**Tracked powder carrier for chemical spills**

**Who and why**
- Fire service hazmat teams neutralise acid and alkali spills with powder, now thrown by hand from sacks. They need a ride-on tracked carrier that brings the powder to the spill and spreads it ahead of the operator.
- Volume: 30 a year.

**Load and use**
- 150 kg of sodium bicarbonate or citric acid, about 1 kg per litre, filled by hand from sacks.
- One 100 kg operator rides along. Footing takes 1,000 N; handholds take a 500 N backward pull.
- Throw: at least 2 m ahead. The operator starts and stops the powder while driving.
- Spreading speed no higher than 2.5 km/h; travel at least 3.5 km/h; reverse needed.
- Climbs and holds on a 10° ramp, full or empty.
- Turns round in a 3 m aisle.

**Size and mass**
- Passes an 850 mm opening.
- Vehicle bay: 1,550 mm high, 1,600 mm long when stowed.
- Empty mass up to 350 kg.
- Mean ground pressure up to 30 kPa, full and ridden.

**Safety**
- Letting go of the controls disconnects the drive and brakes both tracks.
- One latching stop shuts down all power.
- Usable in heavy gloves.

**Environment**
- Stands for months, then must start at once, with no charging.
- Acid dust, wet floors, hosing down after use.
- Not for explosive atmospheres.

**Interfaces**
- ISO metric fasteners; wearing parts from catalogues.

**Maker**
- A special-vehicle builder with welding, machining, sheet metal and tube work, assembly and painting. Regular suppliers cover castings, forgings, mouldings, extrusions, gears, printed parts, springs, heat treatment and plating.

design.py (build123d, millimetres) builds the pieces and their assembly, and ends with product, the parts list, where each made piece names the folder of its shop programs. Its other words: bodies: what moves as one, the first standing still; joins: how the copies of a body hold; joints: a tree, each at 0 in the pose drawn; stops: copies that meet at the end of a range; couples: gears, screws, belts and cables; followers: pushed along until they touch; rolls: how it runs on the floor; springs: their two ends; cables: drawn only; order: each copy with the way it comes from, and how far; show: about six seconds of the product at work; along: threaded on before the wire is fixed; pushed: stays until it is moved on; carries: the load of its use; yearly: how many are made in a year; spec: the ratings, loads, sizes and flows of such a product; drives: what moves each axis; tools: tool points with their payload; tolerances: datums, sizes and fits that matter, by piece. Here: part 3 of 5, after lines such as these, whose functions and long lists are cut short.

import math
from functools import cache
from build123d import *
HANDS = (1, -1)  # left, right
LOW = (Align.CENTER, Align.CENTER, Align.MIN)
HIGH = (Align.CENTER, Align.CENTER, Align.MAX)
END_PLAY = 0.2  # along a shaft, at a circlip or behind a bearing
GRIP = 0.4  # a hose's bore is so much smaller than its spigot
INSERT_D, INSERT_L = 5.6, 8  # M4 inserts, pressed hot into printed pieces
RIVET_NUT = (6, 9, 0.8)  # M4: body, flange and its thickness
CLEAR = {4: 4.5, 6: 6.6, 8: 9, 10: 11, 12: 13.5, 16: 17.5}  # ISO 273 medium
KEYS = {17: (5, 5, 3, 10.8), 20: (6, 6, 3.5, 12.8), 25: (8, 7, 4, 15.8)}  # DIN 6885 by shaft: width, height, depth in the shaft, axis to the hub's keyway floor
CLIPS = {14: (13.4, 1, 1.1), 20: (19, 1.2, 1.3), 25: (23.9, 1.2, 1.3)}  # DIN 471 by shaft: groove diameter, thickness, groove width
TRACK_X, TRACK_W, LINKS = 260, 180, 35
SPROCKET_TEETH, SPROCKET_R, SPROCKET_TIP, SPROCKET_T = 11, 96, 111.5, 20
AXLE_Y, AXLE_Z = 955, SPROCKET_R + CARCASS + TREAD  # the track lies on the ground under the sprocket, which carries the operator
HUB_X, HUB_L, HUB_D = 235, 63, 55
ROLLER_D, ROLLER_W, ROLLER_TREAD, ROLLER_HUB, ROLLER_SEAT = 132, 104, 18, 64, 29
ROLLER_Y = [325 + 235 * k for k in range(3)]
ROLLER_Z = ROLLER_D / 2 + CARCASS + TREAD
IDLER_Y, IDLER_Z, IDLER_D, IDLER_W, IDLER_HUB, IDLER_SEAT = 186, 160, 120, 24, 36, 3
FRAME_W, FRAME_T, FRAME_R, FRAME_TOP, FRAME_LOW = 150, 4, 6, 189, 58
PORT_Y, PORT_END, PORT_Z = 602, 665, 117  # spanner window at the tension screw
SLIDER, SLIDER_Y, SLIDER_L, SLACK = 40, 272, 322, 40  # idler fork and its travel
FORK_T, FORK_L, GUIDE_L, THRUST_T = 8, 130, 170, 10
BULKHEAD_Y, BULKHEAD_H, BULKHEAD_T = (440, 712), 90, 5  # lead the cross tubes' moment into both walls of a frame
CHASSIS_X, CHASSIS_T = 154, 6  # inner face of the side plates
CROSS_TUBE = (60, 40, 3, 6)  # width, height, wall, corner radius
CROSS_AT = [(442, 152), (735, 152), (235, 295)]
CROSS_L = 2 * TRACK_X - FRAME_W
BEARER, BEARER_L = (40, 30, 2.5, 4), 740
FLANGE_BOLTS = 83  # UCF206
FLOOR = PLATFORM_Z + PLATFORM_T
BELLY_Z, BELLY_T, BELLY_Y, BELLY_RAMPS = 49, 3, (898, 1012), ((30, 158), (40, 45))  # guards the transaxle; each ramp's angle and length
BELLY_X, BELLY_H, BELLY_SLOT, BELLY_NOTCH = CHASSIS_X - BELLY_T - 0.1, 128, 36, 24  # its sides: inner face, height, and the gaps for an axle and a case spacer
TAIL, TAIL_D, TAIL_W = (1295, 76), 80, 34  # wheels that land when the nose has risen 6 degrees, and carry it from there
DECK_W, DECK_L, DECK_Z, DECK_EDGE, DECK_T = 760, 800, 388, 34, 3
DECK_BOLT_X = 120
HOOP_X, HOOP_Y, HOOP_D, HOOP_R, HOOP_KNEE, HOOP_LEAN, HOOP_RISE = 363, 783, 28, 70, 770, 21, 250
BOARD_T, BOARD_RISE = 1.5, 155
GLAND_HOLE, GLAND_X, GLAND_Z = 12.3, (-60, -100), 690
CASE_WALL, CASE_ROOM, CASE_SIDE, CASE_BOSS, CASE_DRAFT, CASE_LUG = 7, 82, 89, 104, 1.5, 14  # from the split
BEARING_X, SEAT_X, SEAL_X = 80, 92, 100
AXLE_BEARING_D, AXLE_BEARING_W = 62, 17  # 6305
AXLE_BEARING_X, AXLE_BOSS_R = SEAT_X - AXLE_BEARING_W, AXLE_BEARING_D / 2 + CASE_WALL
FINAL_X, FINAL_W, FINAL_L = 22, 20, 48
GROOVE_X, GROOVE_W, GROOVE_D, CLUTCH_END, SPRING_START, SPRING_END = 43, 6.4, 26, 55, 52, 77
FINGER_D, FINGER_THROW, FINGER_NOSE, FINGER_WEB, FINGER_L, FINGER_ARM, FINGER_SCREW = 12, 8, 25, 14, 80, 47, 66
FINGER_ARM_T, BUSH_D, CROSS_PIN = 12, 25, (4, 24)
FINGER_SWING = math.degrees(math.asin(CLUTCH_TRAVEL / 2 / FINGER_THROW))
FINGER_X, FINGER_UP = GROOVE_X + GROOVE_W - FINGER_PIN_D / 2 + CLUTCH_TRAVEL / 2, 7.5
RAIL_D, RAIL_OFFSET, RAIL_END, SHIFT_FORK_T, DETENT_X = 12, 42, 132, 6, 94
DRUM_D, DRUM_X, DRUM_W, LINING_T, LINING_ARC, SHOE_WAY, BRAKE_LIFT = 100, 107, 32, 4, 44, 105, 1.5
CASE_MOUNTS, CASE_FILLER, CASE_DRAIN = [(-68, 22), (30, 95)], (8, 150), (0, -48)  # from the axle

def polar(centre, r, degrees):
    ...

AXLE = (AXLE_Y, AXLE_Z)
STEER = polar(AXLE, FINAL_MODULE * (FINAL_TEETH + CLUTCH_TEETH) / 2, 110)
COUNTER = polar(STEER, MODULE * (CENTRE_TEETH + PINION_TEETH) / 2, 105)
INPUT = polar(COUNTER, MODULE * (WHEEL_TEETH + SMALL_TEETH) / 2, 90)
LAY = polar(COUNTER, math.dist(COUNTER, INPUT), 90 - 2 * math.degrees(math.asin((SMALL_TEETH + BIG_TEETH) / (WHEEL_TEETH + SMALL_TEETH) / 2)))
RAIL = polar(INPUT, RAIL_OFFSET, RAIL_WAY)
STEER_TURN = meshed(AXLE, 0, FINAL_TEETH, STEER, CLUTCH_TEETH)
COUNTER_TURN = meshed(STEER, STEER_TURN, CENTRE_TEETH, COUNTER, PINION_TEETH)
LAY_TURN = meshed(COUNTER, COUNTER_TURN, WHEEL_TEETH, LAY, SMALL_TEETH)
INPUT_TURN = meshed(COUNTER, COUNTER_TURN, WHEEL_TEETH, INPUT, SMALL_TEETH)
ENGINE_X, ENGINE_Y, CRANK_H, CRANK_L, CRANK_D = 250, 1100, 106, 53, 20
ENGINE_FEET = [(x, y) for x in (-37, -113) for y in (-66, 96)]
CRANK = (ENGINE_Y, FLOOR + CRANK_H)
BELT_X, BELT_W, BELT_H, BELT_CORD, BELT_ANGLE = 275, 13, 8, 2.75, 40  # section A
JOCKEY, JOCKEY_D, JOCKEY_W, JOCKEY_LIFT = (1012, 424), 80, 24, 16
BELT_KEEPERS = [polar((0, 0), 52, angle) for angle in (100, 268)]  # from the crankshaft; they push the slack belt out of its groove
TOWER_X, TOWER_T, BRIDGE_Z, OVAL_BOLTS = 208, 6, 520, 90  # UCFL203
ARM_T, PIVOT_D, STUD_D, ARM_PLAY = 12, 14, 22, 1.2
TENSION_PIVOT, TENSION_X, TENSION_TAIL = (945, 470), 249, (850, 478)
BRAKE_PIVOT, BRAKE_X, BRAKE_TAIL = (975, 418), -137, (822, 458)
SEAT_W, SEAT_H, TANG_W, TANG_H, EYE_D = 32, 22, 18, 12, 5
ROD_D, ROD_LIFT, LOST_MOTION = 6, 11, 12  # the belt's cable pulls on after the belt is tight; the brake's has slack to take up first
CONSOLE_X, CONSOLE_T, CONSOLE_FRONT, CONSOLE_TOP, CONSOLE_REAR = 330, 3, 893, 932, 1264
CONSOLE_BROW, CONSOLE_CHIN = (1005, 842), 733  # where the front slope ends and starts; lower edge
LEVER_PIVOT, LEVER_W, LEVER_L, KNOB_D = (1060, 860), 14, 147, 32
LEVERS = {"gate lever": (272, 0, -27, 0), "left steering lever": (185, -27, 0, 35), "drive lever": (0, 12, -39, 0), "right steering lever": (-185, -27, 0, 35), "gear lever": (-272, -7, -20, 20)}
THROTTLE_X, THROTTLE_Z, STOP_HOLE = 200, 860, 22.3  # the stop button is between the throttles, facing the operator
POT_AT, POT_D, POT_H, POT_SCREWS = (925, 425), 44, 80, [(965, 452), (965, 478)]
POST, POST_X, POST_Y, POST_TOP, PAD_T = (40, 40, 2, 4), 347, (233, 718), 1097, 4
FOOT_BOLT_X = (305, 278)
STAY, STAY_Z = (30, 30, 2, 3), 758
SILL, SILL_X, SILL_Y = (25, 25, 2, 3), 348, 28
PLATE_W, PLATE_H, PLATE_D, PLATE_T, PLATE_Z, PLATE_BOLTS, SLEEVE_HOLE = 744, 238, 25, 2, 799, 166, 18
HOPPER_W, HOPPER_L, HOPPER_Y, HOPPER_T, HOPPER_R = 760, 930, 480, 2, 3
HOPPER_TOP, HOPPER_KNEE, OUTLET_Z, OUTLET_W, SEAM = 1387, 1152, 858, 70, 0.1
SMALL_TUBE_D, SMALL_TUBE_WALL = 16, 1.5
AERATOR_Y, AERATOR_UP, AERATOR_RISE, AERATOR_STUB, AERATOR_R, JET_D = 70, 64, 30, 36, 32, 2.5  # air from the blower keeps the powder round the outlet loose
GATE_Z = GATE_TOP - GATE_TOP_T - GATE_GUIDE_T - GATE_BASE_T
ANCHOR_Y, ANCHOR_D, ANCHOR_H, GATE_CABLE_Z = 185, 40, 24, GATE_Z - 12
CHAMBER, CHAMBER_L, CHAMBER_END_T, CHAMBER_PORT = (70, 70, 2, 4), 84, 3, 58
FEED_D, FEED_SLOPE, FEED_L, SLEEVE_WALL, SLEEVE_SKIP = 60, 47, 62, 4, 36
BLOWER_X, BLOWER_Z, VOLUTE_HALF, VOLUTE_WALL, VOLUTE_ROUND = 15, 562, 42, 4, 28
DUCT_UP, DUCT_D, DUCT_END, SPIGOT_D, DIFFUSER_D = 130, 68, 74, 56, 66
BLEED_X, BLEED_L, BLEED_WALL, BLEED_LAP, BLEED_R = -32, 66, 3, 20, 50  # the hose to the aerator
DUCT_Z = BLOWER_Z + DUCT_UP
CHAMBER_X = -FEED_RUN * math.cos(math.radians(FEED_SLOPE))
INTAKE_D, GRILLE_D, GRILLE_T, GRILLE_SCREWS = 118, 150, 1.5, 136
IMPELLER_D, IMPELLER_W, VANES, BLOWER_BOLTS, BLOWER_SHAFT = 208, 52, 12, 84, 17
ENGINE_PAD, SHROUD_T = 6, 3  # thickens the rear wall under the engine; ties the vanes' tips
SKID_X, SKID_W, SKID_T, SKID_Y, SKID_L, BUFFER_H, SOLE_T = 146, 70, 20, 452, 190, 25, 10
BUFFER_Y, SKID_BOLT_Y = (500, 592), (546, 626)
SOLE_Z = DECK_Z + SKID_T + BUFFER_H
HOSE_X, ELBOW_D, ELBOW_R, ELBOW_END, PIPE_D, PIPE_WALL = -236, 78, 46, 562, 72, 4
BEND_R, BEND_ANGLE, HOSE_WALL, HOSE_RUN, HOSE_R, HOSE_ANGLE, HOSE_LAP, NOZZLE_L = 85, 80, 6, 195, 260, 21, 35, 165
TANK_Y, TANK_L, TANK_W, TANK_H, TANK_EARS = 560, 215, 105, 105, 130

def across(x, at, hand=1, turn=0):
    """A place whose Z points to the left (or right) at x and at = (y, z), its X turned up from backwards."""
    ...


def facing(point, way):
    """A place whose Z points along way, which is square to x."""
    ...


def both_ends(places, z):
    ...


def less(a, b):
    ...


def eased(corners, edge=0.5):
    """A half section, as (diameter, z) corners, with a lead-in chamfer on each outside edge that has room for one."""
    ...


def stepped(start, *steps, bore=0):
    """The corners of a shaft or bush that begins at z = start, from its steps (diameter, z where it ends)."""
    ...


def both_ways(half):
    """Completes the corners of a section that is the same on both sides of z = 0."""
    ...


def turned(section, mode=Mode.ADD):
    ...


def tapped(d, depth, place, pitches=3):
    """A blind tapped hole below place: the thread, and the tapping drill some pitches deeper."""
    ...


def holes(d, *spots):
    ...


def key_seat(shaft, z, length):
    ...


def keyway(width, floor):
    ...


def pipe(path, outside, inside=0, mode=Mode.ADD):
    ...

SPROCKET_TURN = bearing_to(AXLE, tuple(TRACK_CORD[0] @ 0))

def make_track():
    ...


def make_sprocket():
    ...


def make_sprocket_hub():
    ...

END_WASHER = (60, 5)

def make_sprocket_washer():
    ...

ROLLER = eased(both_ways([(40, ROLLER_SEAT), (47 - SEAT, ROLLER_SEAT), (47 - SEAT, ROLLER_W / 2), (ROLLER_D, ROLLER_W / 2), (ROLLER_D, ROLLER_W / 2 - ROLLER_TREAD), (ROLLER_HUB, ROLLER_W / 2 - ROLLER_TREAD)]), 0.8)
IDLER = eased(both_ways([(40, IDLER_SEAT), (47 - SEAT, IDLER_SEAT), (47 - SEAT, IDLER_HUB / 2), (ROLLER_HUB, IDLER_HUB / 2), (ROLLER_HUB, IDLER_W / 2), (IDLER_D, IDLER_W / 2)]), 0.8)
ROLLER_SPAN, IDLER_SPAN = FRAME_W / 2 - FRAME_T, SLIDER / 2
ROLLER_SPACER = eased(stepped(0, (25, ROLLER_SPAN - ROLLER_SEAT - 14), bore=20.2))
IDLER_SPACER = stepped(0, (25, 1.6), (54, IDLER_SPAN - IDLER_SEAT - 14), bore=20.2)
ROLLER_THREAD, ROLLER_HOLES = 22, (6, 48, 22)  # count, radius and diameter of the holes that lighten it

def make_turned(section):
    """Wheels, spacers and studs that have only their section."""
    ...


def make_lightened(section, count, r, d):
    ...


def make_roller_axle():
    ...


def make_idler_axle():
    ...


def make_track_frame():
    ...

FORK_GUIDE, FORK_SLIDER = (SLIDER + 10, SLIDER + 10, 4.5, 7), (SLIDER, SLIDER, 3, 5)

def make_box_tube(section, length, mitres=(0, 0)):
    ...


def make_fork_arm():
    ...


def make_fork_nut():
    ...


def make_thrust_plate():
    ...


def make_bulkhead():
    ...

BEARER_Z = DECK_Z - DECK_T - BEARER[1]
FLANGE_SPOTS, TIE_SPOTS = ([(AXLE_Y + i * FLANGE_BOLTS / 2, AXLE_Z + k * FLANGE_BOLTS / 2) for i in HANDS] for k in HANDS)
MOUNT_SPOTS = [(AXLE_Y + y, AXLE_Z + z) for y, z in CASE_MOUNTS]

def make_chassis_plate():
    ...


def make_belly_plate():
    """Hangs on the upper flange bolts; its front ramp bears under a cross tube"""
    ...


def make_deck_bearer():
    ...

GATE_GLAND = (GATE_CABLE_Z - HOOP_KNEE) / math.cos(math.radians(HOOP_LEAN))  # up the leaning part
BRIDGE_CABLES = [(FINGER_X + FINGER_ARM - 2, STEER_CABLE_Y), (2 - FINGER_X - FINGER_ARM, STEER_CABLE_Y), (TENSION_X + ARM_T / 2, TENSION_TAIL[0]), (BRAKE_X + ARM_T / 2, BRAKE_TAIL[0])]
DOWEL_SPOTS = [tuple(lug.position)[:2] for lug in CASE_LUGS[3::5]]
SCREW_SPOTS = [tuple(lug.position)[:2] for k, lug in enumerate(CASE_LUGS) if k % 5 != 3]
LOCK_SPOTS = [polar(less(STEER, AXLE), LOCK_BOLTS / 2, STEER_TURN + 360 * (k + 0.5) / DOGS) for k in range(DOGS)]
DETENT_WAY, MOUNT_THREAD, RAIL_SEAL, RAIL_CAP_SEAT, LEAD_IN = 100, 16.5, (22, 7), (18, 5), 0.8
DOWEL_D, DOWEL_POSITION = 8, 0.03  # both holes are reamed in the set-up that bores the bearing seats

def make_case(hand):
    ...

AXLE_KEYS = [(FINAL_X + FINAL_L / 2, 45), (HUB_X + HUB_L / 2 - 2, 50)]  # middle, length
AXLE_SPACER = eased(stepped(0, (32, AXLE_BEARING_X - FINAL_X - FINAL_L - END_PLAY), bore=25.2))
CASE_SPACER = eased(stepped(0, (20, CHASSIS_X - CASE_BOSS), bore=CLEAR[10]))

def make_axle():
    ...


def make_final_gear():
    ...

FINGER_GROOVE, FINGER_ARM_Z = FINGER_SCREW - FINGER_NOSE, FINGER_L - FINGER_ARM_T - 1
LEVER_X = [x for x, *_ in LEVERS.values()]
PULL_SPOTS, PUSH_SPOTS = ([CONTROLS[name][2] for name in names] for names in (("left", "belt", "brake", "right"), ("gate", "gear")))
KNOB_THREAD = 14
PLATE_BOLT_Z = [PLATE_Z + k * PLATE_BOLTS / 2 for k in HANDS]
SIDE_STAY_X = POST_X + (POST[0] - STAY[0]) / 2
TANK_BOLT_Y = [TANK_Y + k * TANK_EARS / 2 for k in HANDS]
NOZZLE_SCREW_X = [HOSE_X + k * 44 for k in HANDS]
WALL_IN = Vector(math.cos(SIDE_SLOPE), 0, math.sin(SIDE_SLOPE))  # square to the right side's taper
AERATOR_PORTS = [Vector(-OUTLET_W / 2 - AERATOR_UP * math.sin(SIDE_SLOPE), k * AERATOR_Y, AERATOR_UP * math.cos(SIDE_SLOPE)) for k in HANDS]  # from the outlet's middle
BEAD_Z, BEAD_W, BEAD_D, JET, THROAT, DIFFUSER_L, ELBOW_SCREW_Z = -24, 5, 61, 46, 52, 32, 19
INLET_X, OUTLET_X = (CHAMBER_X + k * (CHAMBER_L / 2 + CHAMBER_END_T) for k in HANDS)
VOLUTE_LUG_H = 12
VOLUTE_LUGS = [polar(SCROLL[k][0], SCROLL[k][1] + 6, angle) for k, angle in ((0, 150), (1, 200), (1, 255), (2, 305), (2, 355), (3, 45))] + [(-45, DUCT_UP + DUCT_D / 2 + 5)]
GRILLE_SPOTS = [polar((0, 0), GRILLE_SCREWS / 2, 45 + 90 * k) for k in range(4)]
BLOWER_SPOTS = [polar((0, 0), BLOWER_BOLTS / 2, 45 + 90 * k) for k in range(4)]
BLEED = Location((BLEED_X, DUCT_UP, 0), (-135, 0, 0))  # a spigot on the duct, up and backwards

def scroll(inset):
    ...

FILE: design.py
def make_volute(side):
    """The front half (side 1) has the intake; the rear half (-1) carries the engine and has the feet."""
    with BuildPart() as volute:
        add(scroll(0))
        with Locations(*VOLUTE_LUGS):
            Cylinder(8.5, 2 * VOLUTE_LUG_H)
        if side > 0:
            with Locations((0, 0, VOLUTE_HALF)):
                Cylinder(GRILLE_D / 2 + 4, 6, align=LOW)
        else:
            with Locations((0, 0, -VOLUTE_HALF)):
                Cone(GRILLE_D / 2 + 4, GRILLE_D / 2 + 10, ENGINE_PAD, align=HIGH)
            sole = SOLE_Z - BLOWER_Z
            for hand in HANDS:
                with BuildSketch(Plane.XY.offset(2 - VOLUTE_HALF)):
                    Polygon(*[(hand * x, y) for x, y in ((SKID_X + 16, sole), (SKID_X + 16, sole + 22), (116, -10), (50, -50), (70, sole + 30), (SKID_X - 24, sole))], align=None)
                extrude(amount=8)
                length = BUFFER_Y[1] - HOPPER_Y + 16
                with Locations((hand * (SKID_X - 4), sole, -2)):
                    Box(40, SOLE_T, length - 2, align=(Align.CENTER, Align.MIN, Align.MAX))
                with BuildSketch(Plane.YZ.offset(hand * (SKID_X - 20))):
                    Polygon((sole, 4 - VOLUTE_HALF), (sole + 70, 4 - VOLUTE_HALF), (sole + SOLE_T + 4, -length), (sole, -length), align=None)
                extrude(amount=4, both=True)
                with Locations(*[Location((hand * SKID_X, sole, HOPPER_Y - y), (90, 0, 0)) for y in BUFFER_Y]):
                    Hole(CLEAR[6] / 2, SOLE_T + 1)
            with Locations(BLEED):
                Cylinder(SMALL_TUBE_D / 2, BLEED_L, align=LOW)
                Cylinder(SMALL_TUBE_D / 2 - 2.5, BLEED_L, align=LOW, mode=Mode.SUBTRACT)
        add(scroll(VOLUTE_WALL), mode=Mode.SUBTRACT)
        with Locations(Location((INLET_X - BLOWER_X - BEAD_Z - BEAD_W / 2, DUCT_UP, 0), (0, 90, 0))):
            Cylinder(BEAD_D / 2 + 0.3, BEAD_W + 0.2, mode=Mode.SUBTRACT)  # holds the eductor by its bead
        split(bisect_by=Plane.XY, keep=Keep.TOP if side > 0 else Keep.BOTTOM)
        for d, spots in ((CLEAR[4], VOLUTE_LUGS), (INTAKE_D, [(0, 0)]), (INSERT_D, GRILLE_SPOTS)) if side > 0 else ((INSERT_D, VOLUTE_LUGS), (26, [(0, 0)]), (CLEAR[6], BLOWER_SPOTS)):
            with Locations(*spots):
                Hole(d / 2, VOLUTE_HALF + 7)
    return volute.part


def make_grille():
    with BuildPart() as grille:
        with BuildSketch():
            Circle(GRILLE_D / 2)
            for count, r, length in ((12, 24, 22), (30, 49, 20)):
                with PolarLocations(r, count):
                    SlotOverall(length, 6, mode=Mode.SUBTRACT)
            holes(CLEAR[4], *GRILLE_SPOTS)
        extrude(amount=GRILLE_T)
    return grille.part


# A steel hub takes the key and the nut, and four screws take the torque into the wheel. The two are balanced together to G6.3, by trimming the back plate's rim
IMPELLER_HUB, HUB_SLEEVE, HUB_FLANGE, IMPELLER_BACK = 30, 28, (60, 6), 10
HUB_SPOTS = [polar((0, 0), 23.5, 45 + 90 * k) for k in range(4)]
STEEL_HUB = eased(stepped(0, HUB_FLANGE, (HUB_SLEEVE, IMPELLER_HUB), bore=BLOWER_SHAFT))


def make_impeller_hub():
    with BuildPart() as hub:
        turned(STEEL_HUB)
        keyway(KEYS[17][0], KEYS[17][3])
        with Locations(*HUB_SPOTS):
            Hole(6 / 2, IMPELLER_HUB)
    return hub.part


def make_impeller():
    with BuildPart() as impeller:
        turned([(HUB_SLEEVE + 0.4, 0), (IMPELLER_D, 0), (IMPELLER_D, 4), (90, 6), (68, IMPELLER_BACK), (HUB_SLEEVE + 0.4, IMPELLER_BACK)])
        with BuildSketch(Plane.XY.offset(2)):
            with PolarLocations(IMPELLER_D / 2 - 32, VANES):
                SlotOverall(62, 3.5)
        extrude(amount=IMPELLER_W - 2)
        turned(stepped(IMPELLER_W - SHROUD_T, (IMPELLER_D, IMPELLER_W), (INTAKE_D + 8, IMPELLER_W / 2 + VOLUTE_HALF - VOLUTE_WALL - 2), bore=INTAKE_D + 1))
        with Locations((0, 0, IMPELLER_W)):
            Cone(36, INTAKE_D / 2, IMPELLER_W / 2, align=HIGH, mode=Mode.SUBTRACT)
        with Locations(*HUB_SPOTS):
            Hole(CLEAR[6] / 2, IMPELLER_W)
    return impeller.part


def make_skid():
    with BuildPart() as skid:
        with BuildSketch():
            with Locations((0, SKID_L / 2)):
                RectangleRounded(SKID_W, SKID_L, 5)
            holes(CLEAR[8], *[(0, y - SKID_Y) for y in SKID_BOLT_Y])
            holes(6, *[(0, y - SKID_Y) for y in BUFFER_Y])
        extrude(amount=SKID_T)
    return skid.part


# Discharge: each piece has the machine's directions, the elbow from its corner and the others from their own inlets
SOCKET_L, COLLAR_D = 24, 86
BEND_END = polar((HOPPER_Y - BEND_R, ELBOW_END), BEND_R, -BEND_ANGLE)
HOSE_WAY, NOZZLE_WAY = 270 - BEND_ANGLE, 270 - BEND_ANGLE - HOSE_ANGLE
HOSE_KNEE = polar(BEND_END, HOSE_RUN, HOSE_WAY)
NOZZLE_AT = polar(polar(HOSE_KNEE, HOSE_R, HOSE_WAY - 90), HOSE_R, NOZZLE_WAY + 90)
SILL_TOP = DECK_Z + SILL[1]
NOZZLE_FOOT_T = 12


def heading(at, degrees):
    """A place on the discharge line at (y, z), its Z along the flow."""
    return facing((HOSE_X, *at), (0, *polar((0, 0), 1, degrees)))


def make_elbow():
    drop, socket = ELBOW_END - DUCT_Z, OUTLET_X - DIFFUSER_L - HOSE_X
    with BuildPart() as elbow:
        with BuildLine(Plane.XZ) as path:
            FilletPolyline((socket + DIFFUSER_L - 6, 0), (0, 0), (0, drop), radius=min(ELBOW_R, socket) - 1)
        pipe(path.wire(), ELBOW_D, PIPE_D - 2 * PIPE_WALL)
        with Locations(Location((socket, 0, 0), (0, 90, 0))):
            Cylinder(ELBOW_D / 2 - 2, DIFFUSER_L - 6, align=LOW)
            Cylinder(DIFFUSER_D / 2 + 0.15, DIFFUSER_L, align=LOW, mode=Mode.SUBTRACT)
        with Locations((0, 0, drop)):
            Cylinder(COLLAR_D / 2, SOCKET_L + 8, align=LOW)
            Cylinder(PIPE_D / 2 - PIPE_WALL, SOCKET_L + 9, align=LOW, mode=Mode.SUBTRACT)
            Cylinder(PIPE_D / 2 + 0.2, SOCKET_L, align=LOW, mode=Mode.SUBTRACT)
        for d, spot in ((4.5, (OUTLET_X - ELBOW_SCREW_Z - HOSE_X, 0, 0)), (CLEAR[4], (0, 0, drop + SOCKET_L / 2))):
            with Locations(Location(spot, (90, 0, 0))):
                Hole(d / 2, COLLAR_D)
    return elbow.part


def make_bend():
    with BuildPart() as bend:
        with BuildLine(Plane.YZ) as path:
            Line((0, SOCKET_L), (0, 0))
            end = less(BEND_END, (HOPPER_Y, ELBOW_END))
            TangentArc((0, 0), end, tangent=(0, -1))
            Line(end, polar(end, HOSE_LAP, HOSE_WAY))
        pipe(path.wire(), PIPE_D, PIPE_D - 2 * PIPE_WALL)
        screws = Location((0, 0, SOCKET_L / 2), (90, 0, 0))
        with Locations(*both_ends([screws], PIPE_D / 2 - 2)):
            Cone(5, 8, 9, align=HIGH)  # bosses
        with Locations(*both_ends([screws], PIPE_D / 2 + 1)):
            Cylinder(INSERT_D / 2, INSERT_L + 2.5, align=HIGH, mode=Mode.SUBTRACT)  # blind, so that no powder gets in
    return bend.part


def make_hose():
    knee, end = less(HOSE_KNEE, BEND_END), less(NOZZLE_AT, BEND_END)
    with BuildPart() as hose:
        with BuildLine(Plane.YZ) as path:
            Line((0, 0), knee)
            TangentArc(knee, end, tangent=knee)
            Line(end, polar(end, HOSE_LAP, NOZZLE_WAY))
        pipe(path.wire(), PIPE_D + 2 * HOSE_WALL, PIPE_D - GRIP)
    return hose.part


def make_nozzle():
    axis = Pos(-HOSE_X, -NOZZLE_AT[0], -NOZZLE_AT[1]) * heading(NOZZLE_AT, NOZZLE_WAY)
    with BuildPart() as outside:
        turned([(0, 0), (PIPE_D, 0), (PIPE_D, 62), (PIPE_D + 3, 64), (PIPE_D + 3, 70), (PIPE_D - 1, 72), (PIPE_D - 6, NOZZLE_L), (0, NOZZLE_L)])
    with BuildPart() as nozzle:
        add(axis * outside.part)
        with Locations((0, SILL_Y - NOZZLE_AT[0], SILL_TOP - NOZZLE_AT[1])):
            Box(NOZZLE_SCREW_X[0] - NOZZLE_SCREW_X[1] + 16, SILL[0] - 3, NOZZLE_FOOT_T, align=LOW)  # saddle
            Box(56, SILL[0] - 5, 50, align=LOW)
            with Locations(*[(x - HOSE_X, 0) for x in NOZZLE_SCREW_X]):
                Hole(CLEAR[4] / 2, NOZZLE_FOOT_T + 1)
                Cylinder(RIVET_NUT[1] / 2 + 0.5, 2, mode=Mode.SUBTRACT)  # room for the rivet nut's flange
        with Locations(axis):
            Cone(PIPE_D / 2 - PIPE_WALL, PIPE_D / 2 - PIPE_WALL - 2.5, NOZZLE_L, align=LOW, mode=Mode.SUBTRACT)
    return nozzle.part


# Bought: engines
def make_engine():
    """Four-stroke of 163 cc: feet on z = 0, flange on x = 0, cylinder leaning backwards."""
    with BuildPart() as engine:
        with Locations((-67, 0, 14)):
            Box(120, 150, 170, align=LOW)  # crankcase
        fillet(engine.edges().filter_by(Axis.X), 18)
        with Locations((-67, -48, 14)):
            Box(120, 30, 38, align=(Align.CENTER, Align.MAX, Align.MIN), mode=Mode.SUBTRACT)
        with BuildSketch():
            with Locations((-75, 15)):
                Rectangle(104, 192)  # feet
            holes(CLEAR[8], *ENGINE_FEET)
        extrude(amount=15)
        with Locations(facing((-65, 0, CRANK_H), (0, *polar((0, 0), 1, 20)))):
            Cylinder(42, 145, align=LOW)
            with Locations(*[(0, 0, 84 + 8 * k) for k in range(8)]):
                Box(106, 84, 2.5)  # fins
            with Locations((0, 0, 157)):
                Box(100, 80, 28)  # head
            with Locations((0, 0, 171)):
                Cone(40, 32, 30, align=LOW)  # valve cover
        with Locations((-45, 150, 170), (-105, 150, 170)):
            Cylinder(14, 45, align=LOW)  # exhaust and inlet
        with Locations(*[(x, y, 170) for x in (-35, -110) for y in (-45, 45)]):
            Box(20, 25, 45, align=LOW)  # tank brackets
        with Locations(across(-8, (0, CRANK_H))):
            Cylinder(62, 8, align=LOW)  # flange
            Cylinder(CRANK_D / 2 + 0.1, 60, mode=Mode.SUBTRACT)
        for y, z in BELT_KEEPERS:
            tapped(8, 16, across(0, (y, CRANK_H + z)))
        with Locations(Location((-40, -65, 72), (60, 0, 0))):
            Cylinder(13, 36, align=LOW)  # oil filler
    return engine.part


def make_engine_covers():
    with BuildPart() as covers:
        with BuildSketch(Plane.YZ.offset(-127)):
            with Locations((0, CRANK_H)):
                Circle(98)
                Rectangle(165, 120, rotation=20, align=(Align.MIN, Align.CENTER))  # fan cowl
        extrude(amount=-78)
        with Locations(across(-205, (0, CRANK_H), -1)):
            Cylinder(80, 45, align=LOW)  # recoil starter
            with Locations((0, 0, 45)):
                with PolarLocations(54, 12):
                    Box(34, 9, 12, mode=Mode.SUBTRACT)
            with Locations((30, -84, 22)):
                Box(60, 18, 18)  # pull handle
        for middle, size in (((-160, 160), (112, 130)), ((-54, 170), (98, 124))):  # air cleaner, silencer guard
            with BuildPart() as box:
                with Locations((*middle, 215)):
                    Box(*size, 85, align=LOW)
                fillet(box.edges(), 12)
        with Locations((-165, 135, 180)):
            Box(60, 50, 40, align=LOW)  # carburettor
        with Locations((-105, 165, 240)):
            Box(30, 60, 30, align=LOW)
        with Locations(*[(-5, 170, 234 + 12 * k) for k in range(5)]):
            Box(6, 80, 5, mode=Mode.SUBTRACT)  # louvres
    return covers.part


def make_engine_tank():
    with BuildPart() as tank:
        with Locations((-122, -20, 215)):
            Box(208, 208, 100, align=LOW)
        fillet(tank.edges().filter_by(Axis.Z), 30)
        fillet(tank.faces().sort_by(Axis.Z)[-1].edges(), 18)
        with Locations((-122, -20, 315)):
            Cylinder(29, 15, align=LOW)  # filler cap
    return tank.part


def make_crankshaft():
    with BuildPart() as shaft:
        turned(eased(stepped(-28, (CRANK_D, CRANK_L))))
        with Locations((CRANK_D / 2 - 2.5, 0, CRANK_L)):
            Box(5, 5, 40, align=(Align.MIN, Align.CENTER, Align.MAX), mode=Mode.SUBTRACT)
        tapped(8, 20, Pos(0, 0, CRANK_L))
    return shaft.part


def make_blower_engine():
    """Two-stroke of 60 cc: flange on z = 0, crankshaft along +Z, cylinder towards +Y."""
    with BuildPart() as engine:
        Cylinder(54, 88, align=HIGH)
        with Locations(Location((0, 0, -50), (-90, 0, 0))):
            Cylinder(28, 140, align=LOW)
            with Locations(*[(0, 0, 66 + 9 * k) for k in range(9)]):
                Box(84, 70, 2.5)  # fins
            Cylinder(8, 172, align=LOW)  # spark plug
        with Locations((51, 45, -58)):
            Box(58, 34, 34)  # carburettor
        with Locations((-76, 90, -50)):
            Box(70, 86, 62)  # silencer
        Cylinder(11.1, 20, align=HIGH, mode=Mode.SUBTRACT)
        for spot in BLOWER_SPOTS:
            tapped(6, 14, Pos(*spot))
    return engine.part


def make_blower_starter():
    with BuildPart() as starter:
        turned([(0, -88), (160, -88), (160, -125), (136, -158), (0, -158)])
        with Locations((0, 0, -158)):
            with PolarLocations(44, 12):
                Box(28, 8, 10, mode=Mode.SUBTRACT)
        with Locations((72, 48, -135)):
            Box(18, 50, 18, rotation=(0, 0, 35))  # pull handle
    return starter.part


def make_blower_filter():
    with BuildPart() as cup:
        with Locations(across(80, (38, -48))):
            Cylinder(39, 50, align=LOW)
        fillet(cup.edges().sort_by(Axis.X)[-1], 12)
        with Locations(across(130, (38, -48))):
            Cylinder(9, 8, align=LOW)  # its knob
    return cup.part


IMPELLER_SEAT = ENGINE_PAD + VOLUTE_HALF - IMPELLER_W / 2 - HUB_FLANGE[1]


def make_blower_crank():
    with BuildPart() as shaft:
        turned(eased(stepped(-19, (22, IMPELLER_SEAT), (BLOWER_SHAFT, IMPELLER_SEAT + IMPELLER_HUB - END_PLAY), (10, IMPELLER_SEAT + IMPELLER_HUB + 17))))
        key_seat(17, IMPELLER_SEAT + IMPELLER_HUB / 2, 20)
    return shaft.part


TANK_NECK = facing((-62, -58, -14), (0, *polar((0, 0), 1, 65)))


def make_fuel_tank():
    """Blow-moulded, 2 litres; its origin is where its ears lie on the stay's inner edge."""
    with BuildPart() as tank:
        with Locations((-TANK_W / 2, 0, 10)):
            Box(TANK_W, TANK_L, TANK_H, align=HIGH)
        fillet(tank.edges(), 16)
        with Locations((0, 22, -60)):
            Box(12, 125, 40, mode=Mode.SUBTRACT)  # sight panel
        with Locations(TANK_NECK):
            Cylinder(17, 78, align=LOW)
        with BuildSketch():
            with Locations(*[(5, y - TANK_Y) for y in TANK_BOLT_Y]):
                RectangleRounded(46, 34, 8)
            holes(CLEAR[8], *[(STAY[0] / 2, y - TANK_Y) for y in TANK_BOLT_Y])
        extrude(amount=6)
    return tank.part


def make_fuel_cap():
    with BuildPart() as cap:
        turned(eased([(34, -14), (46, -14), (46, 12), (0, 12), (0, 0), (34, 0)], 2))
    return cap.part


# Bought: fasteners, to their standards
HEX = {6: (10, 4, 5.2, 7), 8: (13, 5.3, 6.8, 9.2), 10: (16, 6.4, 8.4, 11.4), 12: (18, 7.5, 10.8, 14.4), 16: (24, 10, 14.8, 0)}  # across flats, head, nut, lock nut
WASHERS = {6: (6.4, 12, 1.6), 8: (8.4, 16, 1.6), 10: (10.5, 20, 2), 12: (13, 24, 2.5), 14: (15, 28, 2.5)}


def hexagon(af, low, high, mode=Mode.ADD):
    with BuildSketch(Plane.XY.offset(low)) as face:
        RegularPolygon(af / 2, 6, major_radius=False)
    extrude(face.sketch, amount=high - low, mode=mode)


@cache
def make_hex_bolt(d, length):
    with BuildPart() as bolt:
        hexagon(HEX[d][0], 0, HEX[d][1])
        Cylinder(d / 2, length, align=HIGH)
    return bolt.part


@cache
def make_socket_screw(d, length):
    with BuildPart() as screw:
        turned(stepped(-length, (d, 0), ({6: 10, 8: 13, 12: 18}[d], d)))
        hexagon({6: 5, 8: 6, 12: 10}[d], 0.45 * d, d, Mode.SUBTRACT)
    return screw.part


@cache
def make_button_screw(d, length):
    head, high, key = {4: (7.6, 2.2, 2.5), 6: (10.5, 3.3, 4), 8: (14, 4.4, 5)}[d]
    with BuildPart() as screw:
        turned([(0, -length), (d, -length), (d, 0), (head, 0), (head, 0.15 * high), (0.82 * head, 0.62 * high), (0.5 * head, high), (0, high)])
        hexagon(key, 0.35 * high, high, Mode.SUBTRACT)
    return screw.part


@cache
def make_set_screw(length):
    with BuildPart() as screw:
        Cylinder(3, length, align=HIGH)
        hexagon(3, -3.5, 0, Mode.SUBTRACT)
    return screw.part


def make_rivet_nut():
    """Its flange lies on z = 0; the bulge that sets it behind the wall is left out."""
    body, head, t = RIVET_NUT
    return make_turned([(4, -9), (body, -9), (body, 0), (head, 0), (head, t), (4, t)])


@cache
def make_lock_nut(d):
    af, _, nut, high = HEX[d]
    with BuildPart() as lock_nut:
        hexagon(af, 0, nut)
        Cylinder(0.47 * af, high, align=LOW)
        Hole(d / 2)
    return lock_nut.part


def make_thin_nut(d):
    with BuildPart() as nut:
        hexagon(HEX[d][0], 0, d / 2)
        Hole(d / 2)
    return nut.part


def make_weld_nut():
    with BuildPart() as nut:
        hexagon(14, 0, 6.5)
        Hole(8 / 2)
    return nut.part


def make_dome_nut():
    with BuildPart() as nut:
        hexagon(HEX[10][0], 0, 8)
        Cylinder(7.6, 12.4, align=LOW)
        with Locations((0, 0, 12.4)):
            Sphere(7.6)
        Cylinder(5, 12, align=LOW, mode=Mode.SUBTRACT)
    return nut.part


@cache
def make_ring(bore, outside, width):
    """Washers, spacers, bearing rings and coil springs, on z = 0."""
    return make_turned(stepped(0, (outside, width), bore=bore))

@cache
def make_circlip(shaft):
    groove, t, _ = CLIPS[shaft]
    lug, back, eye, wide, gap = {14: (3.5, 2.1, 1.7, 3.4, 3.3), 20: (4, 2.6, 2, 4, 3.6), 25: (4.4, 3, 2, 4, 4.2)}[shaft]
    inner, aside = groove / 2, (gap + wide) / 2
    with BuildPart() as clip:
        with BuildSketch() as flat:
            with Locations((0, 0.2 * back)):
                Circle(inner + 0.8 * back)
            with Locations(*[(k * aside, -0.6 * inner) for k in HANDS]):
                Rectangle(wide, inner + lug, align=(Align.CENTER, Align.MAX))
            Circle(inner + lug, mode=Mode.INTERSECT)
            holes(groove, (0, 0))
            Rectangle(gap, inner + 2 * lug, align=(Align.CENTER, Align.MAX), mode=Mode.SUBTRACT)
            fillet(flat.vertices(), 0.15 * back)
            holes(eye, *[(k * aside, -math.sqrt((inner + lug - eye) ** 2 - aside**2)) for k in HANDS])  # for the pliers
        extrude(amount=t)
    return clip.part


@cache
def make_key(shaft, length):
    width, height, depth, _ = KEYS[shaft]
    with BuildPart() as key:
        with BuildSketch(Plane((shaft / 2 - depth, 0, 0), x_dir=(0, 0, 1), z_dir=(1, 0, 0))):
            SlotOverall(length, width)
        extrude(amount=height)
    return key.part


def make_dowel(d, length):
    return make_turned(eased(stepped(0, (d, length)), 0.6))


def make_spring_pin():
    d, length = CROSS_PIN
    with BuildPart() as pin:
        with Locations((0, 0, -length / 2)):
            Cylinder(d / 2, length)
            chamfer(pin.edges().filter_by(GeomType.CIRCLE), 0.75, 0.4)
            Cylinder(d / 2 - 0.8, length, mode=Mode.SUBTRACT)
        with Locations((0, -d / 2, -length / 2)):
            Box(0.48, d, length, mode=Mode.SUBTRACT)
    return pin.part


# Bought: bearings, seals and fittings
BEARINGS = {6201: (12, 18.4, 32, 10), 6203: (17, 24.4, 40, 12), 6204: (20, 28.6, 47, 14), 6305: (25, 36.8, AXLE_BEARING_D, AXLE_BEARING_W)}  # bore, inner ring, outside, width


def make_inner_ring(number):
    bore, ring, _, width = BEARINGS[number]
    return make_ring(bore, ring, width)


@cache
def make_outer_ring(number):
    _, ring, outside, width = BEARINGS[number]
    land = outside - (ring - BEARINGS[number][0])
    return make_turned([(ring + 0.2, 0.3), (land, 0.3), (land, 0), (outside, 0), (outside, width), (land, width), (land, width - 0.3), (ring + 0.2, width - 0.3)])


@cache
def make_lip_seal(shaft, outside):
    return make_turned([(shaft + 2, 0), (outside, 0), (outside, 7), (outside - 3, 7), (outside - 3, 2), (shaft + 3, 2), (shaft + 3, 6), (shaft, 5), (shaft, 4)])


def make_o_ring(bore, cord):
    with BuildPart() as ring:
        Torus((bore + cord) / 2, cord / 2)
    return ring.part


def make_tail_wheel():
    return make_turned(eased(both_ways([(20, TAIL_W / 2), (32, TAIL_W / 2), (34, 5), (TAIL_D - 18, 5), (TAIL_D - 16, TAIL_W / 2 - 2), (TAIL_D, TAIL_W / 2 - 2)]), 2))


INSERTS = {206: (30, 39.7, 62, 19, 38.1, 18, 15.9, 5), 203: (17, 28.2, 47, 17, 31, 15, 12.7, 4.8)}  # bore, inner ring, ball seat, outer ring's width, inner ring's length, middle, short end, grub screws


def make_unit_housing(size):
    """The cast flange of a bearing unit: square for size 206, oval for 203."""
    _, _, seat, width, _, middle, _, _ = INSERTS[size]
    hub, foot, flange_t, high, hollow, nipple, bolts = {206: (80, 39.5, 14, 31, 45.36, -90, GridLocations(FLANGE_BOLTS, FLANGE_BOLTS, 2, 2)), 203: (60, 28, 12, 25.5, 25.8, -50, GridLocations(OVAL_BOLTS, 0, 2, 1))}[size]
    with BuildPart() as housing:
        with BuildSketch():
            if size == 206:
                RectangleRounded(FLANGE_BOLTS + 25, FLANGE_BOLTS + 25, 12.5)
            else:
                Circle(hub / 2)
                with Locations(*bolts):
                    Circle(11.5)
                make_hull()
        extrude(amount=flange_t)
        fillet(housing.edges().group_by(Axis.Z)[-1], 1.5)
        with Locations((0, 0, flange_t)):
            Cone(foot, 0.46 * hub, high - flange_t, align=LOW)
        with Locations(Pos(0, 0, (flange_t + high) / 2 + 1) * Rot(0, 0, nipple) * Rot(0, 90, 0)):
            Cylinder(3.5, hub / 2 + 4, align=LOW)  # grease nipple
            Cylinder(2.2, hub / 2 + 8, align=LOW)
        with Locations((0, 0, middle)):
            Sphere(seat / 2 + 0.05, mode=Mode.SUBTRACT)
        Box(seat + 0.1, width + 0.6, middle, align=LOW, mode=Mode.SUBTRACT)  # the insert goes in here, turned on edge
        Cylinder(hollow, 0.7 * flange_t, mode=Mode.SUBTRACT)
        with Locations(*bolts):
            Cylinder(12 / 2, 3 * flange_t, mode=Mode.SUBTRACT)
    return housing.part


def make_unit_outer_ring(size):
    _, rim, seat, width, *_ = INSERTS[size]
    with BuildPart() as ring:
        Sphere(seat / 2)
        Cylinder(seat, width, mode=Mode.INTERSECT)
        Cylinder(rim / 2 + 0.05, width, mode=Mode.SUBTRACT)
        with Locations((0, 0, -width / 2), (0, 0, width / 2)):
            Cylinder(0.2 * rim + 0.3 * seat, 2.4, mode=Mode.SUBTRACT)  # seals
    return Pos(0, 0, INSERTS[size][5]) * ring.part


def make_unit_inner_ring(size):
    bore, rim, _, _, length, middle, short, grubs = INSERTS[size]
    with BuildPart() as ring:
        Cylinder(rim / 2, length, align=LOW)
        chamfer(ring.edges().filter_by(GeomType.CIRCLE), 0.6)
        Hole(bore / 2)
        for turn in (-100, 20):
            side = Pos(0, 0, length - grubs) * Rot(0, 0, turn) * Pos(rim / 2, 0, 0) * Rot(0, 90, 0)
            with Locations(side):
                Cylinder(6 / 2, 1.6, mode=Mode.SUBTRACT)  # a grub screw, which locks the ring to its shaft
            with BuildSketch(Plane(side)):
                RegularPolygon(3 / 2, 6, major_radius=False)
            extrude(amount=-3, mode=Mode.SUBTRACT)
    return Pos(0, 0, middle - short) * ring.part


ADJUSTER_IN, ADJUSTER_OUT, CABLE_HUB_D, CABLE_HUB_IN, CABLE_HUB_OUT, PUSH_CABLE_D = 14, 20, 12, 22, 40, 6.4


def make_cable_adjuster():
    """A hollow M8 screw with its lock nut, which seats on z = 0."""
    with BuildPart() as adjuster:
        turned(stepped(-ADJUSTER_IN, (8, 10), (9.5, ADJUSTER_OUT)))
        hexagon(12, 0, 4)
        Hole(5.3 / 2)
    return adjuster.part


def make_cable_hub():
    """The bulkhead end of a push-pull cable, which seats on z = 0. The rod's guide tube swivels 8 degrees each way in its mouth."""
    with BuildPart() as hub:
        turned(stepped(-CABLE_HUB_IN, (CABLE_HUB_D, 0), (10, CABLE_HUB_OUT)))
        hexagon(17, 0, 5)
        turned([(0, -CABLE_HUB_IN), (10, -CABLE_HUB_IN), (PUSH_CABLE_D + 0.2, 12 - CABLE_HUB_IN), (PUSH_CABLE_D + 0.2, CABLE_HUB_OUT), (0, CABLE_HUB_OUT)], Mode.SUBTRACT)
    return hub.part


BELT_SPRING_L, ROD_HEAD = 36, 12
ROD_END = -SEAT_H - BELT_SPRING_L - 12


def make_pull_rod():
    """Swaged on the belt's cable; z = 0 is the top of the tension arm's tail, where its collar rests while the belt is slack."""
    return make_turned(stepped(ROD_END, (ROD_D, ROD_LIFT), (11, ROD_LIFT + 3), (7, ROD_LIFT + ROD_HEAD)))


def make_pipe_cap():
    return make_turned([(0, -3), (SMALL_TUBE_D + 4, -3), (SMALL_TUBE_D + 4, BLEED_LAP), (SMALL_TUBE_D - GRIP, BLEED_LAP), (SMALL_TUBE_D - GRIP, 0), (0, 0)])


def make_cable_end():
    with BuildPart() as end:
        turned(stepped(-10, (6, 0), (7, 16)))
        hexagon(10, 0, 5)
    return end.part


def make_oil_plug():
    with BuildPart() as plug:
        turned(stepped(-12, (16, 0), (21, 3)))
        hexagon(8, -4.5, 3, Mode.SUBTRACT)
    return plug.part


def make_hose_nipple():
    with BuildPart() as nipple:
        turned(stepped(-10, (16, 0), (8, 24)))
        hexagon(19, 0, 7)
        Hole(5 / 2)
    return nipple.part


DETENT_BALL = 4.5


def make_plunger():
    with BuildPart() as plunger:
        Cylinder(4, 18, align=LOW)
        Cylinder(DETENT_BALL / 2 + 0.05, 6, align=LOW, mode=Mode.SUBTRACT)
        hexagon(4, 14, 18, Mode.SUBTRACT)
    return plunger.part


def make_plunger_ball():
    with BuildPart() as ball:
        Sphere(DETENT_BALL / 2)
    return ball.part


def make_knob():
    with BuildPart() as knob:
        with Locations((0, 0, KNOB_D / 2 + 6)):
            Sphere(KNOB_D / 2)
        Cone(8, 10, 12, align=LOW)
        Cylinder(3, KNOB_THREAD - 2, align=HIGH)
    return knob.part


def make_stop_body():
    return make_turned([(0, -16), (22, -16), (22, 0), (29.5, 0), (29.5, 11), (20.2, 11), (20.2, 0), (0, 0)])


def make_stop_head():
    return make_turned([(0, 5), (20, 5), (20, 20), (40, 20), (40, 33), (30, 38), (0, 39)])


def make_stop_contacts():
    with BuildPart() as block:
        with Locations((0, 0, -16)):
            Box(30, 38, 31, align=HIGH)
    return block.part


def make_throttle_body():
    return make_turned(stepped(-34, (10, 0), (20, 8), bore=5.1))


def make_throttle_knob():
    return make_turned(eased(stepped(-32, (5, 8), (12, 16), (26, 26)), 1))


def make_gland():
    with BuildPart() as gland:
        turned([(0, -8), (12, -8), (12, 5.5), (16.7, 5.5), (16.7, 16), (15.9, 17.2), (12, 22), (0, 22)])
        hexagon(15, 0, 3.5)
        Hole(6.6 / 2)
    return gland.part


def make_buffer():
    return make_turned(stepped(-18, (6, 0), (25, BUFFER_H), (6, BUFFER_H + 18)))


@cache
def make_band_clamp(d):
    with BuildPart() as clamp:
        Cylinder(d / 2 + 0.4, 12)
        with Locations((0, d / 2 + 3, 0)):
            Cylinder(3.5, 16, rotation=(0, 90, 0))  # worm
        Hole((d - GRIP) / 2)
    return clamp.part


def make_breather_pot():
    """Its bracket lies on x = 0."""
    with BuildPart() as pot:
        with Locations((POT_D / 2 + 1, 0, 0)):
            Cylinder(POT_D / 2, POT_H, align=LOW)
            Cylinder(12, POT_H + 8, align=LOW)
            Cylinder(4, 14, align=HIGH)  # hose stub
            with Locations((0, 0, POT_H + 8)):
                Cylinder(POT_D / 2 - 1, 12, align=LOW)  # vented cap
        with BuildSketch(Plane.YZ):
            with Locations((22, POT_H / 2)):
                RectangleRounded(60, 62, 5)
            holes(CLEAR[6], *[less(spot, POT_AT) for spot in POT_SCREWS])
        extrude(amount=3)
    return pot.part


# Coil springs: wire, outside diameter, active coils, free length, fitted length
CLUTCH_SPRING = (2.3, 26, 3, 38, SPRING_END - SPRING_START)
TENSION_SPRING = (1.2, 19, 8, 85, BRIDGE_Z - TENSION_TAIL[1])  # lifts the jockey off
BELT_SPRING = (1.5, 14, 13, 66, BELT_SPRING_L)  # sets the belt's tension: 61 N, and still 40 N, enough for the rated torque, when the belt has stretched 1%
BRAKE_SPRING = (2.8, 28, 9, 114, BRIDGE_Z - BRAKE_TAIL[1])  # 209 N on the lever's tail hold 11 N m at the drum: 3,100 N at the tracks, three times what a 10 degree slope asks, loaded


def make_spring(spring):
    wire, outside, _, _, fitted = spring
    return make_ring(outside - 2 * wire, outside, fitted)


# Where the copies stand. Left comes before right
UP, DOWN, FRONT, BACK, LEFT, RIGHT = (0, 0, 1), (0, 0, -1), (0, -1, 0), (0, 1, 0), (1, 0, 0), (-1, 0, 0)


def outward(x, *spots, turn=0):
    """Places at x on each side, their Z pointing away from the machine's middle."""
    return [across(hand * x, spot, hand, turn) for hand in HANDS for spot in spots]


def inward(x, *spots):
    return [across(hand * x, spot, -hand) for hand in HANDS for spot in spots]


def side_plates(x, t, at=(0, 0)):
    """Places for a plate on each side whose inner face is at x."""
    return [across(x, at), across(-x - t, at)]


def lengthwise(x, y, z):
    """A place whose Z points backwards and whose Y points down."""
    return facing((x, y, z), BACK)


ROLLERS = [across(hand * TRACK_X, (y, ROLLER_Z)) for hand in HANDS for y in ROLLER_Y]
IDLERS = [across(hand * TRACK_X, (IDLER_Y, IDLER_Z)) for hand in HANDS]
WHEEL_BEARINGS, IDLER_BEARINGS = both_ends(ROLLERS, ROLLER_SEAT), both_ends(IDLERS, IDLER_SEAT)
SLIDER_END, THRUST_END = SLIDER_Y + SLIDER_L, PORT_END + THRUST_T
SHAFTS = {"steering": (STEER, STEER_TURN), "counter": (COUNTER, COUNTER_TURN), "lay": (LAY, LAY_TURN), "input": (INPUT, INPUT_TURN)}
CASE_BEARINGS = [place for centre, _ in SHAFTS.values() for place in outward(BEARING_X, centre)]
CASE = across(0, AXLE)
AXLE_UNITS = [across(hand * (CHASSIS_X + CHASSIS_T), AXLE, hand, 90 * hand) for hand in HANDS]
FLANGE_FACE = CHASSIS_X + CHASSIS_T + 14
LOCK_SCREWS = outward(CASE_BOSS, *[(AXLE_Y + y, AXLE_Z + z) for y, z in LOCK_SPOTS])
INPUT_UNIT = across(TOWER_X + TOWER_T, INPUT, 1, 90)
FINGERS = [Plane((hand * FINGER_X, STEER[0] - FINGER_NOSE, STEER[1] + FINGER_UP), x_dir=(-hand * math.sin(math.radians(FINGER_SWING)), 0, -math.cos(math.radians(FINGER_SWING))), z_dir=FRONT).location for hand in HANDS]
FINGER_ARMS = [finger * Pos(0, 0, FINGER_ARM_Z) * Rot(0, 0, hand * 90) for finger, hand in zip(FINGERS, HANDS)]
DETENT = facing((DETENT_X, *RAIL), (0, *polar((0, 0), 1, DETENT_WAY)))
DRUM_AT = across(-DRUM_X, LAY, -1, LAY_TURN)
INPUT_PULLEY_AT, ENGINE_PULLEY_AT = across(BELT_X, INPUT, 1, INPUT_TURN), across(BELT_X, CRANK)
ENGINE = Pos(ENGINE_X, ENGINE_Y, FLOOR)
JOCKEY_RINGS = [across(BELT_X - 10 * k, JOCKEY) for k in (1, 0)]
PULL_ROD = Pos(BRIDGE_CABLES[2][0], *TENSION_TAIL)
KEEPERS = [across(ENGINE_X, (CRANK[0] + y, CRANK[1] + z)) for y, z in BELT_KEEPERS]
LEVER_AT = [across(x - ARM_T / 2, LEVER_PIVOT, 1, -lean) for x, lean, *_ in LEVERS.values()]
LEVER_WAYS = [(0, *polar((0, 0), 1, 90 - lean)) for _, lean, *_ in LEVERS.values()]
LEVER_AXES = [facing((x, *LEVER_PIVOT), way) for x, way in zip(LEVER_X, LEVER_WAYS)]
LEVER_HANDS = (-1, 1, 1, -1, 1)  # the way from each lever's lug to the lever
PIVOTS = [across(x - hand * ARM_T / 2, LEVER_PIVOT, hand) for x, hand in zip(LEVER_X, LEVER_HANDS)]
FREE_LEVERS, SET_LEVERS = (2, 3, 4), (1, 5)  # springs take the first back when the operator lets go; friction keeps the others
FREE_PIVOTS, SET_PIVOTS = ([PIVOTS[k - 1] for k in levers] for levers in (FREE_LEVERS, SET_LEVERS))
STOP_BUTTON = facing((0, CONSOLE_REAR, THROTTLE_Z), BACK)
THROTTLES = [facing((hand * THROTTLE_X, CONSOLE_REAR, THROTTLE_Z), BACK) for hand in HANDS]
POSTS = [Location((hand * POST_X, y, 0), (0, 0, 90 - 90 * hand)) for y in POST_Y for hand in HANDS]
PLATE_SPOTS = [facing((hand * POST_X, POST_Y[0] - POST[1] / 2 - PLATE_D, z), FRONT) for hand in HANDS for z in PLATE_BOLT_Z]
GATE = Pos(0, HOPPER_Y, GATE_Z)
OUTLET = Pos(0, HOPPER_Y, OUTLET_Z)
AERATOR_ENDS = [OUTLET * Plane(port - WALL_IN * AERATOR_STUB, z_dir=WALL_IN).location for port in AERATOR_PORTS]
WALLS = {turn: Pos(0, HOPPER_Y) * Rot(0, 0, turn) for turn in (0, 90, 180, 270)}  # front, left, rear, right
FEED = Plane((CHAMBER_X, HOPPER_Y, DUCT_Z + CHAMBER[1] / 2), x_dir=(math.sin(math.radians(FEED_SLOPE)), 0, -math.cos(math.radians(FEED_SLOPE))), z_dir=(-CHAMBER_X, 0, GATE_Z - DUCT_Z - CHAMBER[1] / 2)).location
DUCT = (HOPPER_Y, DUCT_Z)
BLOWER = facing((BLOWER_X, HOPPER_Y, BLOWER_Z), FRONT)
BLOWER_ENGINE = BLOWER * Pos(0, 0, -VOLUTE_HALF - ENGINE_PAD)
IMPELLER = BLOWER_ENGINE * Pos(0, 0, IMPELLER_SEAT + HUB_FLANGE[1])
BLOWER_WASHERS = [BLOWER_ENGINE * Pos(*spot, ENGINE_PAD + VOLUTE_WALL) for spot in BLOWER_SPOTS] + [IMPELLER * Pos(*spot, IMPELLER_BACK) for spot in HUB_SPOTS]
BLEED_ENDS = [BLOWER * BLEED * Pos(0, 0, BLEED_L), AERATOR_ENDS[0] * Rot(180, 0, 0)]  # Z points along the hose, away from each spigot's end
BUFFERS = [Pos(BLOWER_X + hand * SKID_X, y, DECK_Z + SKID_T) for hand in HANDS for y in BUFFER_Y]
# Seven in the rear volute, four in the front volute for the grille, and two in the bend
INSERT_SPOTS = [*[BLOWER * Pos(*spot, -INSERT_L) for spot in VOLUTE_LUGS], *[BLOWER * Pos(*spot, VOLUTE_HALF + 6 - INSERT_L) for spot in GRILLE_SPOTS],
                *both_ends([lengthwise(HOSE_X, HOPPER_Y, ELBOW_END + SOCKET_L / 2)], PIPE_D / 2 - 0.2 - INSERT_L)]
TANK = Pos(SIDE_STAY_X - STAY[0] / 2, TANK_Y, STAY_Z + STAY[1] / 2)
LEAN = polar((0, 0), 1, 90 - HOOP_LEAN)
LEAN_BACK, LEAN_FRONT = (0, LEAN[1], -LEAN[0]), (0, -LEAN[1], LEAN[0])  # square to the headboard's upper part
GLANDS = [facing((x, HOOP_Y + BOARD_T / 2, GLAND_Z), BACK) for x in GLAND_X] + [facing((0, *polar((HOOP_Y, HOOP_KNEE), GATE_GLAND, 90 - HOOP_LEAN)), LEAN_BACK) * Pos(0, 0, BOARD_T / 2)]
ADJUSTERS = [*[facing((*spot, CONSOLE_CHIN), DOWN) for spot in PULL_SPOTS], *[Pos(*spot, BRIDGE_Z + TOWER_T) for spot in BRIDGE_CABLES]]
CABLE_HUBS = [*[facing((*spot, CONSOLE_CHIN), DOWN) for spot in PUSH_SPOTS], across(-TOWER_X - TOWER_T, RAIL, -1), facing((0, HOPPER_Y + ANCHOR_Y + ANCHOR_D / 2, GATE_CABLE_Z), BACK)]
FOOT_SPOTS = [(hand * x, y) for hand in HANDS for y in POST_Y for x in FOOT_BOLT_X]
DECK_SPOTS = [(hand * DECK_BOLT_X, y) for hand in HANDS for y in POST_Y]
BEARER_SLEEVES = [facing((*spot, BEARER_Z + BEARER[1] - BEARER[2]), DOWN) for spot in DECK_SPOTS + FOOT_SPOTS]
TANK_SLEEVES = [facing((SIDE_STAY_X, y, STAY_Z + STAY[1] / 2 - STAY[2]), DOWN) for y in TANK_BOLT_Y]


def make_bleed_hose():
    """Drawn as it is fitted, from the origin at the blower's spigot."""
    start, end = [[(place * Pos(0, 0, z)).position - BLEED_ENDS[0].position for z in (-BLEED_LAP, reach)] for place, reach in zip(BLEED_ENDS, (62, 102))]
    with BuildPart() as hose:
        with BuildLine() as path:
            FilletPolyline(*start, *end[::-1], radius=BLEED_R)
        pipe(path.wire(), SMALL_TUBE_D + 2 * BLEED_WALL, SMALL_TUBE_D - GRIP)
    return hose.part


def copies(piece, places):
    return [place * piece for place in places]


def grub(place, z):
    return place * Location((0, 0, z), (-90, 0, 0))


if __name__ == "__main__":
    assembly = Compound(children=[
        *copies(make_chassis_plate(), side_plates(CHASSIS_X, CHASSIS_T)),  # Chassis plate
        *copies(make_box_tube(CROSS_TUBE, CROSS_L), [across(-CROSS_L / 2, at) for at in CROSS_AT]),  # Cross tube
        *copies(make_deck_bearer(), [across(-BEARER_L / 2, (y, BEARER_Z + BEARER[1] / 2)) for y in POST_Y]),  # Deck bearer
        *copies(make_track_frame(), [Pos(hand * TRACK_X, 0, FRAME_TOP - FRAME_T) for hand in HANDS]),  # Track frame
        *copies(make_box_tube(FORK_GUIDE, GUIDE_L), [lengthwise(hand * TRACK_X, IDLER_Y + FORK_L + SLACK, IDLER_Z) for hand in HANDS]),  # Fork guide
        *copies(make_thrust_plate(), [lengthwise(hand * TRACK_X, PORT_END, IDLER_Z) for hand in HANDS]),  # Thrust plate
        *copies(make_bulkhead(), [lengthwise(hand * TRACK_X, y, FRAME_TOP - FRAME_T) for hand in HANDS for y in BULKHEAD_Y]),  # Bulkhead
        *copies(make_box_tube(FORK_SLIDER, SLIDER_L), [lengthwise(hand * TRACK_X, SLIDER_Y, IDLER_Z) for hand in HANDS]),  # Fork slider
        *copies(make_fork_arm(), both_ends(IDLERS, IDLER_SPAN)),  # Fork arm
        *copies(make_fork_nut(), [lengthwise(hand * TRACK_X, SLIDER_END, IDLER_Z) for hand in HANDS]),  # Fork nut
        *copies(make_hex_bolt(16, 130), [lengthwise(hand * TRACK_X, THRUST_END, IDLER_Z) for hand in HANDS]),  # Tension screw
        *copies(make_thin_nut(16), [lengthwise(hand * TRACK_X, PORT_END - 0.2 - 8 * k, IDLER_Z) for hand in HANDS for k in (1, 2)]),  # Jam nut
        *copies(make_thin_nut(16), [lengthwise(hand * TRACK_X, SLIDER_END + 6, IDLER_Z) for hand in HANDS]),  # Tension lock nut
        *copies(make_lightened(ROLLER, *ROLLER_HOLES), ROLLERS),  # Roller
        *copies(make_roller_axle(), ROLLERS),  # Roller axle
        *copies(make_turned(ROLLER_SPACER), both_ends(ROLLERS, ROLLER_SEAT + 14)),  # Roller spacer
        *copies(make_lip_seal(25, 47), both_ends(ROLLERS, ROLLER_W / 2 - 7.8)),  # Roller seal
        *copies(make_ring(*WASHERS[12]), both_ends(ROLLERS, FRAME_W / 2)),  # Roller washer
        *copies(make_hex_bolt(12, 25), both_ends(ROLLERS, FRAME_W / 2 + 2.5)),  # Roller bolt
        *copies(make_turned(IDLER), IDLERS),  # Idler
        *copies(make_idler_axle(), IDLERS),  # Idler axle
        *copies(make_turned(IDLER_SPACER), both_ends(IDLERS, IDLER_SEAT + 14)),  # Idler spacer
        *copies(make_hex_bolt(12, 25), both_ends(IDLERS, IDLER_SPAN + FORK_T)),  # Idler bolt
        *copies(make_inner_ring(6204), WHEEL_BEARINGS),  # Wheel bearing inner
        *copies(make_outer_ring(6204), WHEEL_BEARINGS),  # Wheel bearing outer
        *copies(make_inner_ring(6204), IDLER_BEARINGS),  # Idler bearing inner
        *copies(make_outer_ring(6204), IDLER_BEARINGS),  # Idler bearing outer
        *copies(make_track(), [across(hand * TRACK_X, (0, 0)) for hand in HANDS]),  # Track
        *copies(make_sprocket(), [across(hand * TRACK_X - SPROCKET_T / 2, AXLE, 1, SPROCKET_TURN) for hand in HANDS]),  # Sprocket
        *copies(make_sprocket_hub(), outward(HUB_X, AXLE)),  # Sprocket hub
        *copies(make_key(25, AXLE_KEYS[1][1]), outward(AXLE_KEYS[1][0], AXLE)),  # Sprocket key
        *copies(make_sprocket_washer(), outward(HUB_X + HUB_L, AXLE)),  # Sprocket washer
        *copies(make_ring(10.7, 16.6, 2), outward(HUB_X + HUB_L + END_WASHER[1], AXLE)),  # Lock washer
        *copies(make_hex_bolt(10, 25), outward(HUB_X + HUB_L + END_WASHER[1] + 2, AXLE)),  # Sprocket bolt
        *copies(make_unit_housing(206), AXLE_UNITS),  # Axle unit housing
        *copies(make_unit_outer_ring(206), AXLE_UNITS),  # Axle unit outer ring
        *copies(make_unit_inner_ring(206), AXLE_UNITS),  # Axle unit inner ring
        *copies(make_hex_bolt(10, 40), outward(FLANGE_FACE, *FLANGE_SPOTS)),  # Flange bolt
        *copies(make_lock_nut(10), inward(BELLY_X, *FLANGE_SPOTS)),  # Flange nut
        *copies(make_hex_bolt(10, 90), outward(FLANGE_FACE, *TIE_SPOTS)),  # Tie bolt
        Pos(0, 0, BELLY_Z) * make_belly_plate(),  # Belly plate-1

        CASE * make_case(1),  # Left case-1
        CASE * make_case(-1),  # Right case-1
        *copies(make_socket_screw(8, 25), [CASE * Pos(*spot, CASE_LUG) for spot in SCREW_SPOTS]),  # Case screw
        *copies(make_dowel(DOWEL_D, 20), [CASE * Pos(*spot, -10) for spot in DOWEL_SPOTS]),  # Case dowel
        *copies(make_turned(CASE_SPACER), outward(CASE_BOSS, *MOUNT_SPOTS) + outward(CASE_BOSS, *TIE_SPOTS)),  # Case spacer
        *copies(make_hex_bolt(10, 70), outward(CHASSIS_X + CHASSIS_T, *MOUNT_SPOTS)),  # Case bolt
        *copies(make_oil_plug(), [*[CASE * end for end in both_ends([Pos(*CASE_DRAIN)], CASE_BOSS)], CASE * both_ends([Pos(*CASE_FILLER)], CASE_BOSS)[1]]),  # Oil plug
        CASE * Pos(*CASE_FILLER, CASE_BOSS) * make_hose_nipple(),  # Breather nipple-1
        *copies(make_axle(), outward(0, AXLE)),  # Axle
        *copies(make_final_gear(), outward(FINAL_X, AXLE)),  # Final gear
        *copies(make_key(25, AXLE_KEYS[0][1]), outward(AXLE_KEYS[0][0], AXLE)),  # Final gear key
        *copies(make_circlip(25), outward(FINAL_X - CLIPS[25][1], AXLE)),  # Axle circlip
        *copies(make_turned(AXLE_SPACER), outward(FINAL_X + FINAL_L, AXLE)),  # Axle spacer
        *copies(make_inner_ring(6305), outward(AXLE_BEARING_X, AXLE)),  # Axle bearing inner
        *copies(make_outer_ring(6305), outward(AXLE_BEARING_X, AXLE)),  # Axle bearing outer
        *copies(make_lip_seal(30, 42), inward(SEAL_X, AXLE)),  # Axle seal
        *copies(make_inner_ring(6203), CASE_BEARINGS),  # Shaft bearing inner
        *copies(make_outer_ring(6203), CASE_BEARINGS),  # Shaft bearing outer
        *copies(make_lip_seal(17, 30), [across(SEAL_X, INPUT, -1), across(-SEAL_X, LAY)]),  # Shaft seal
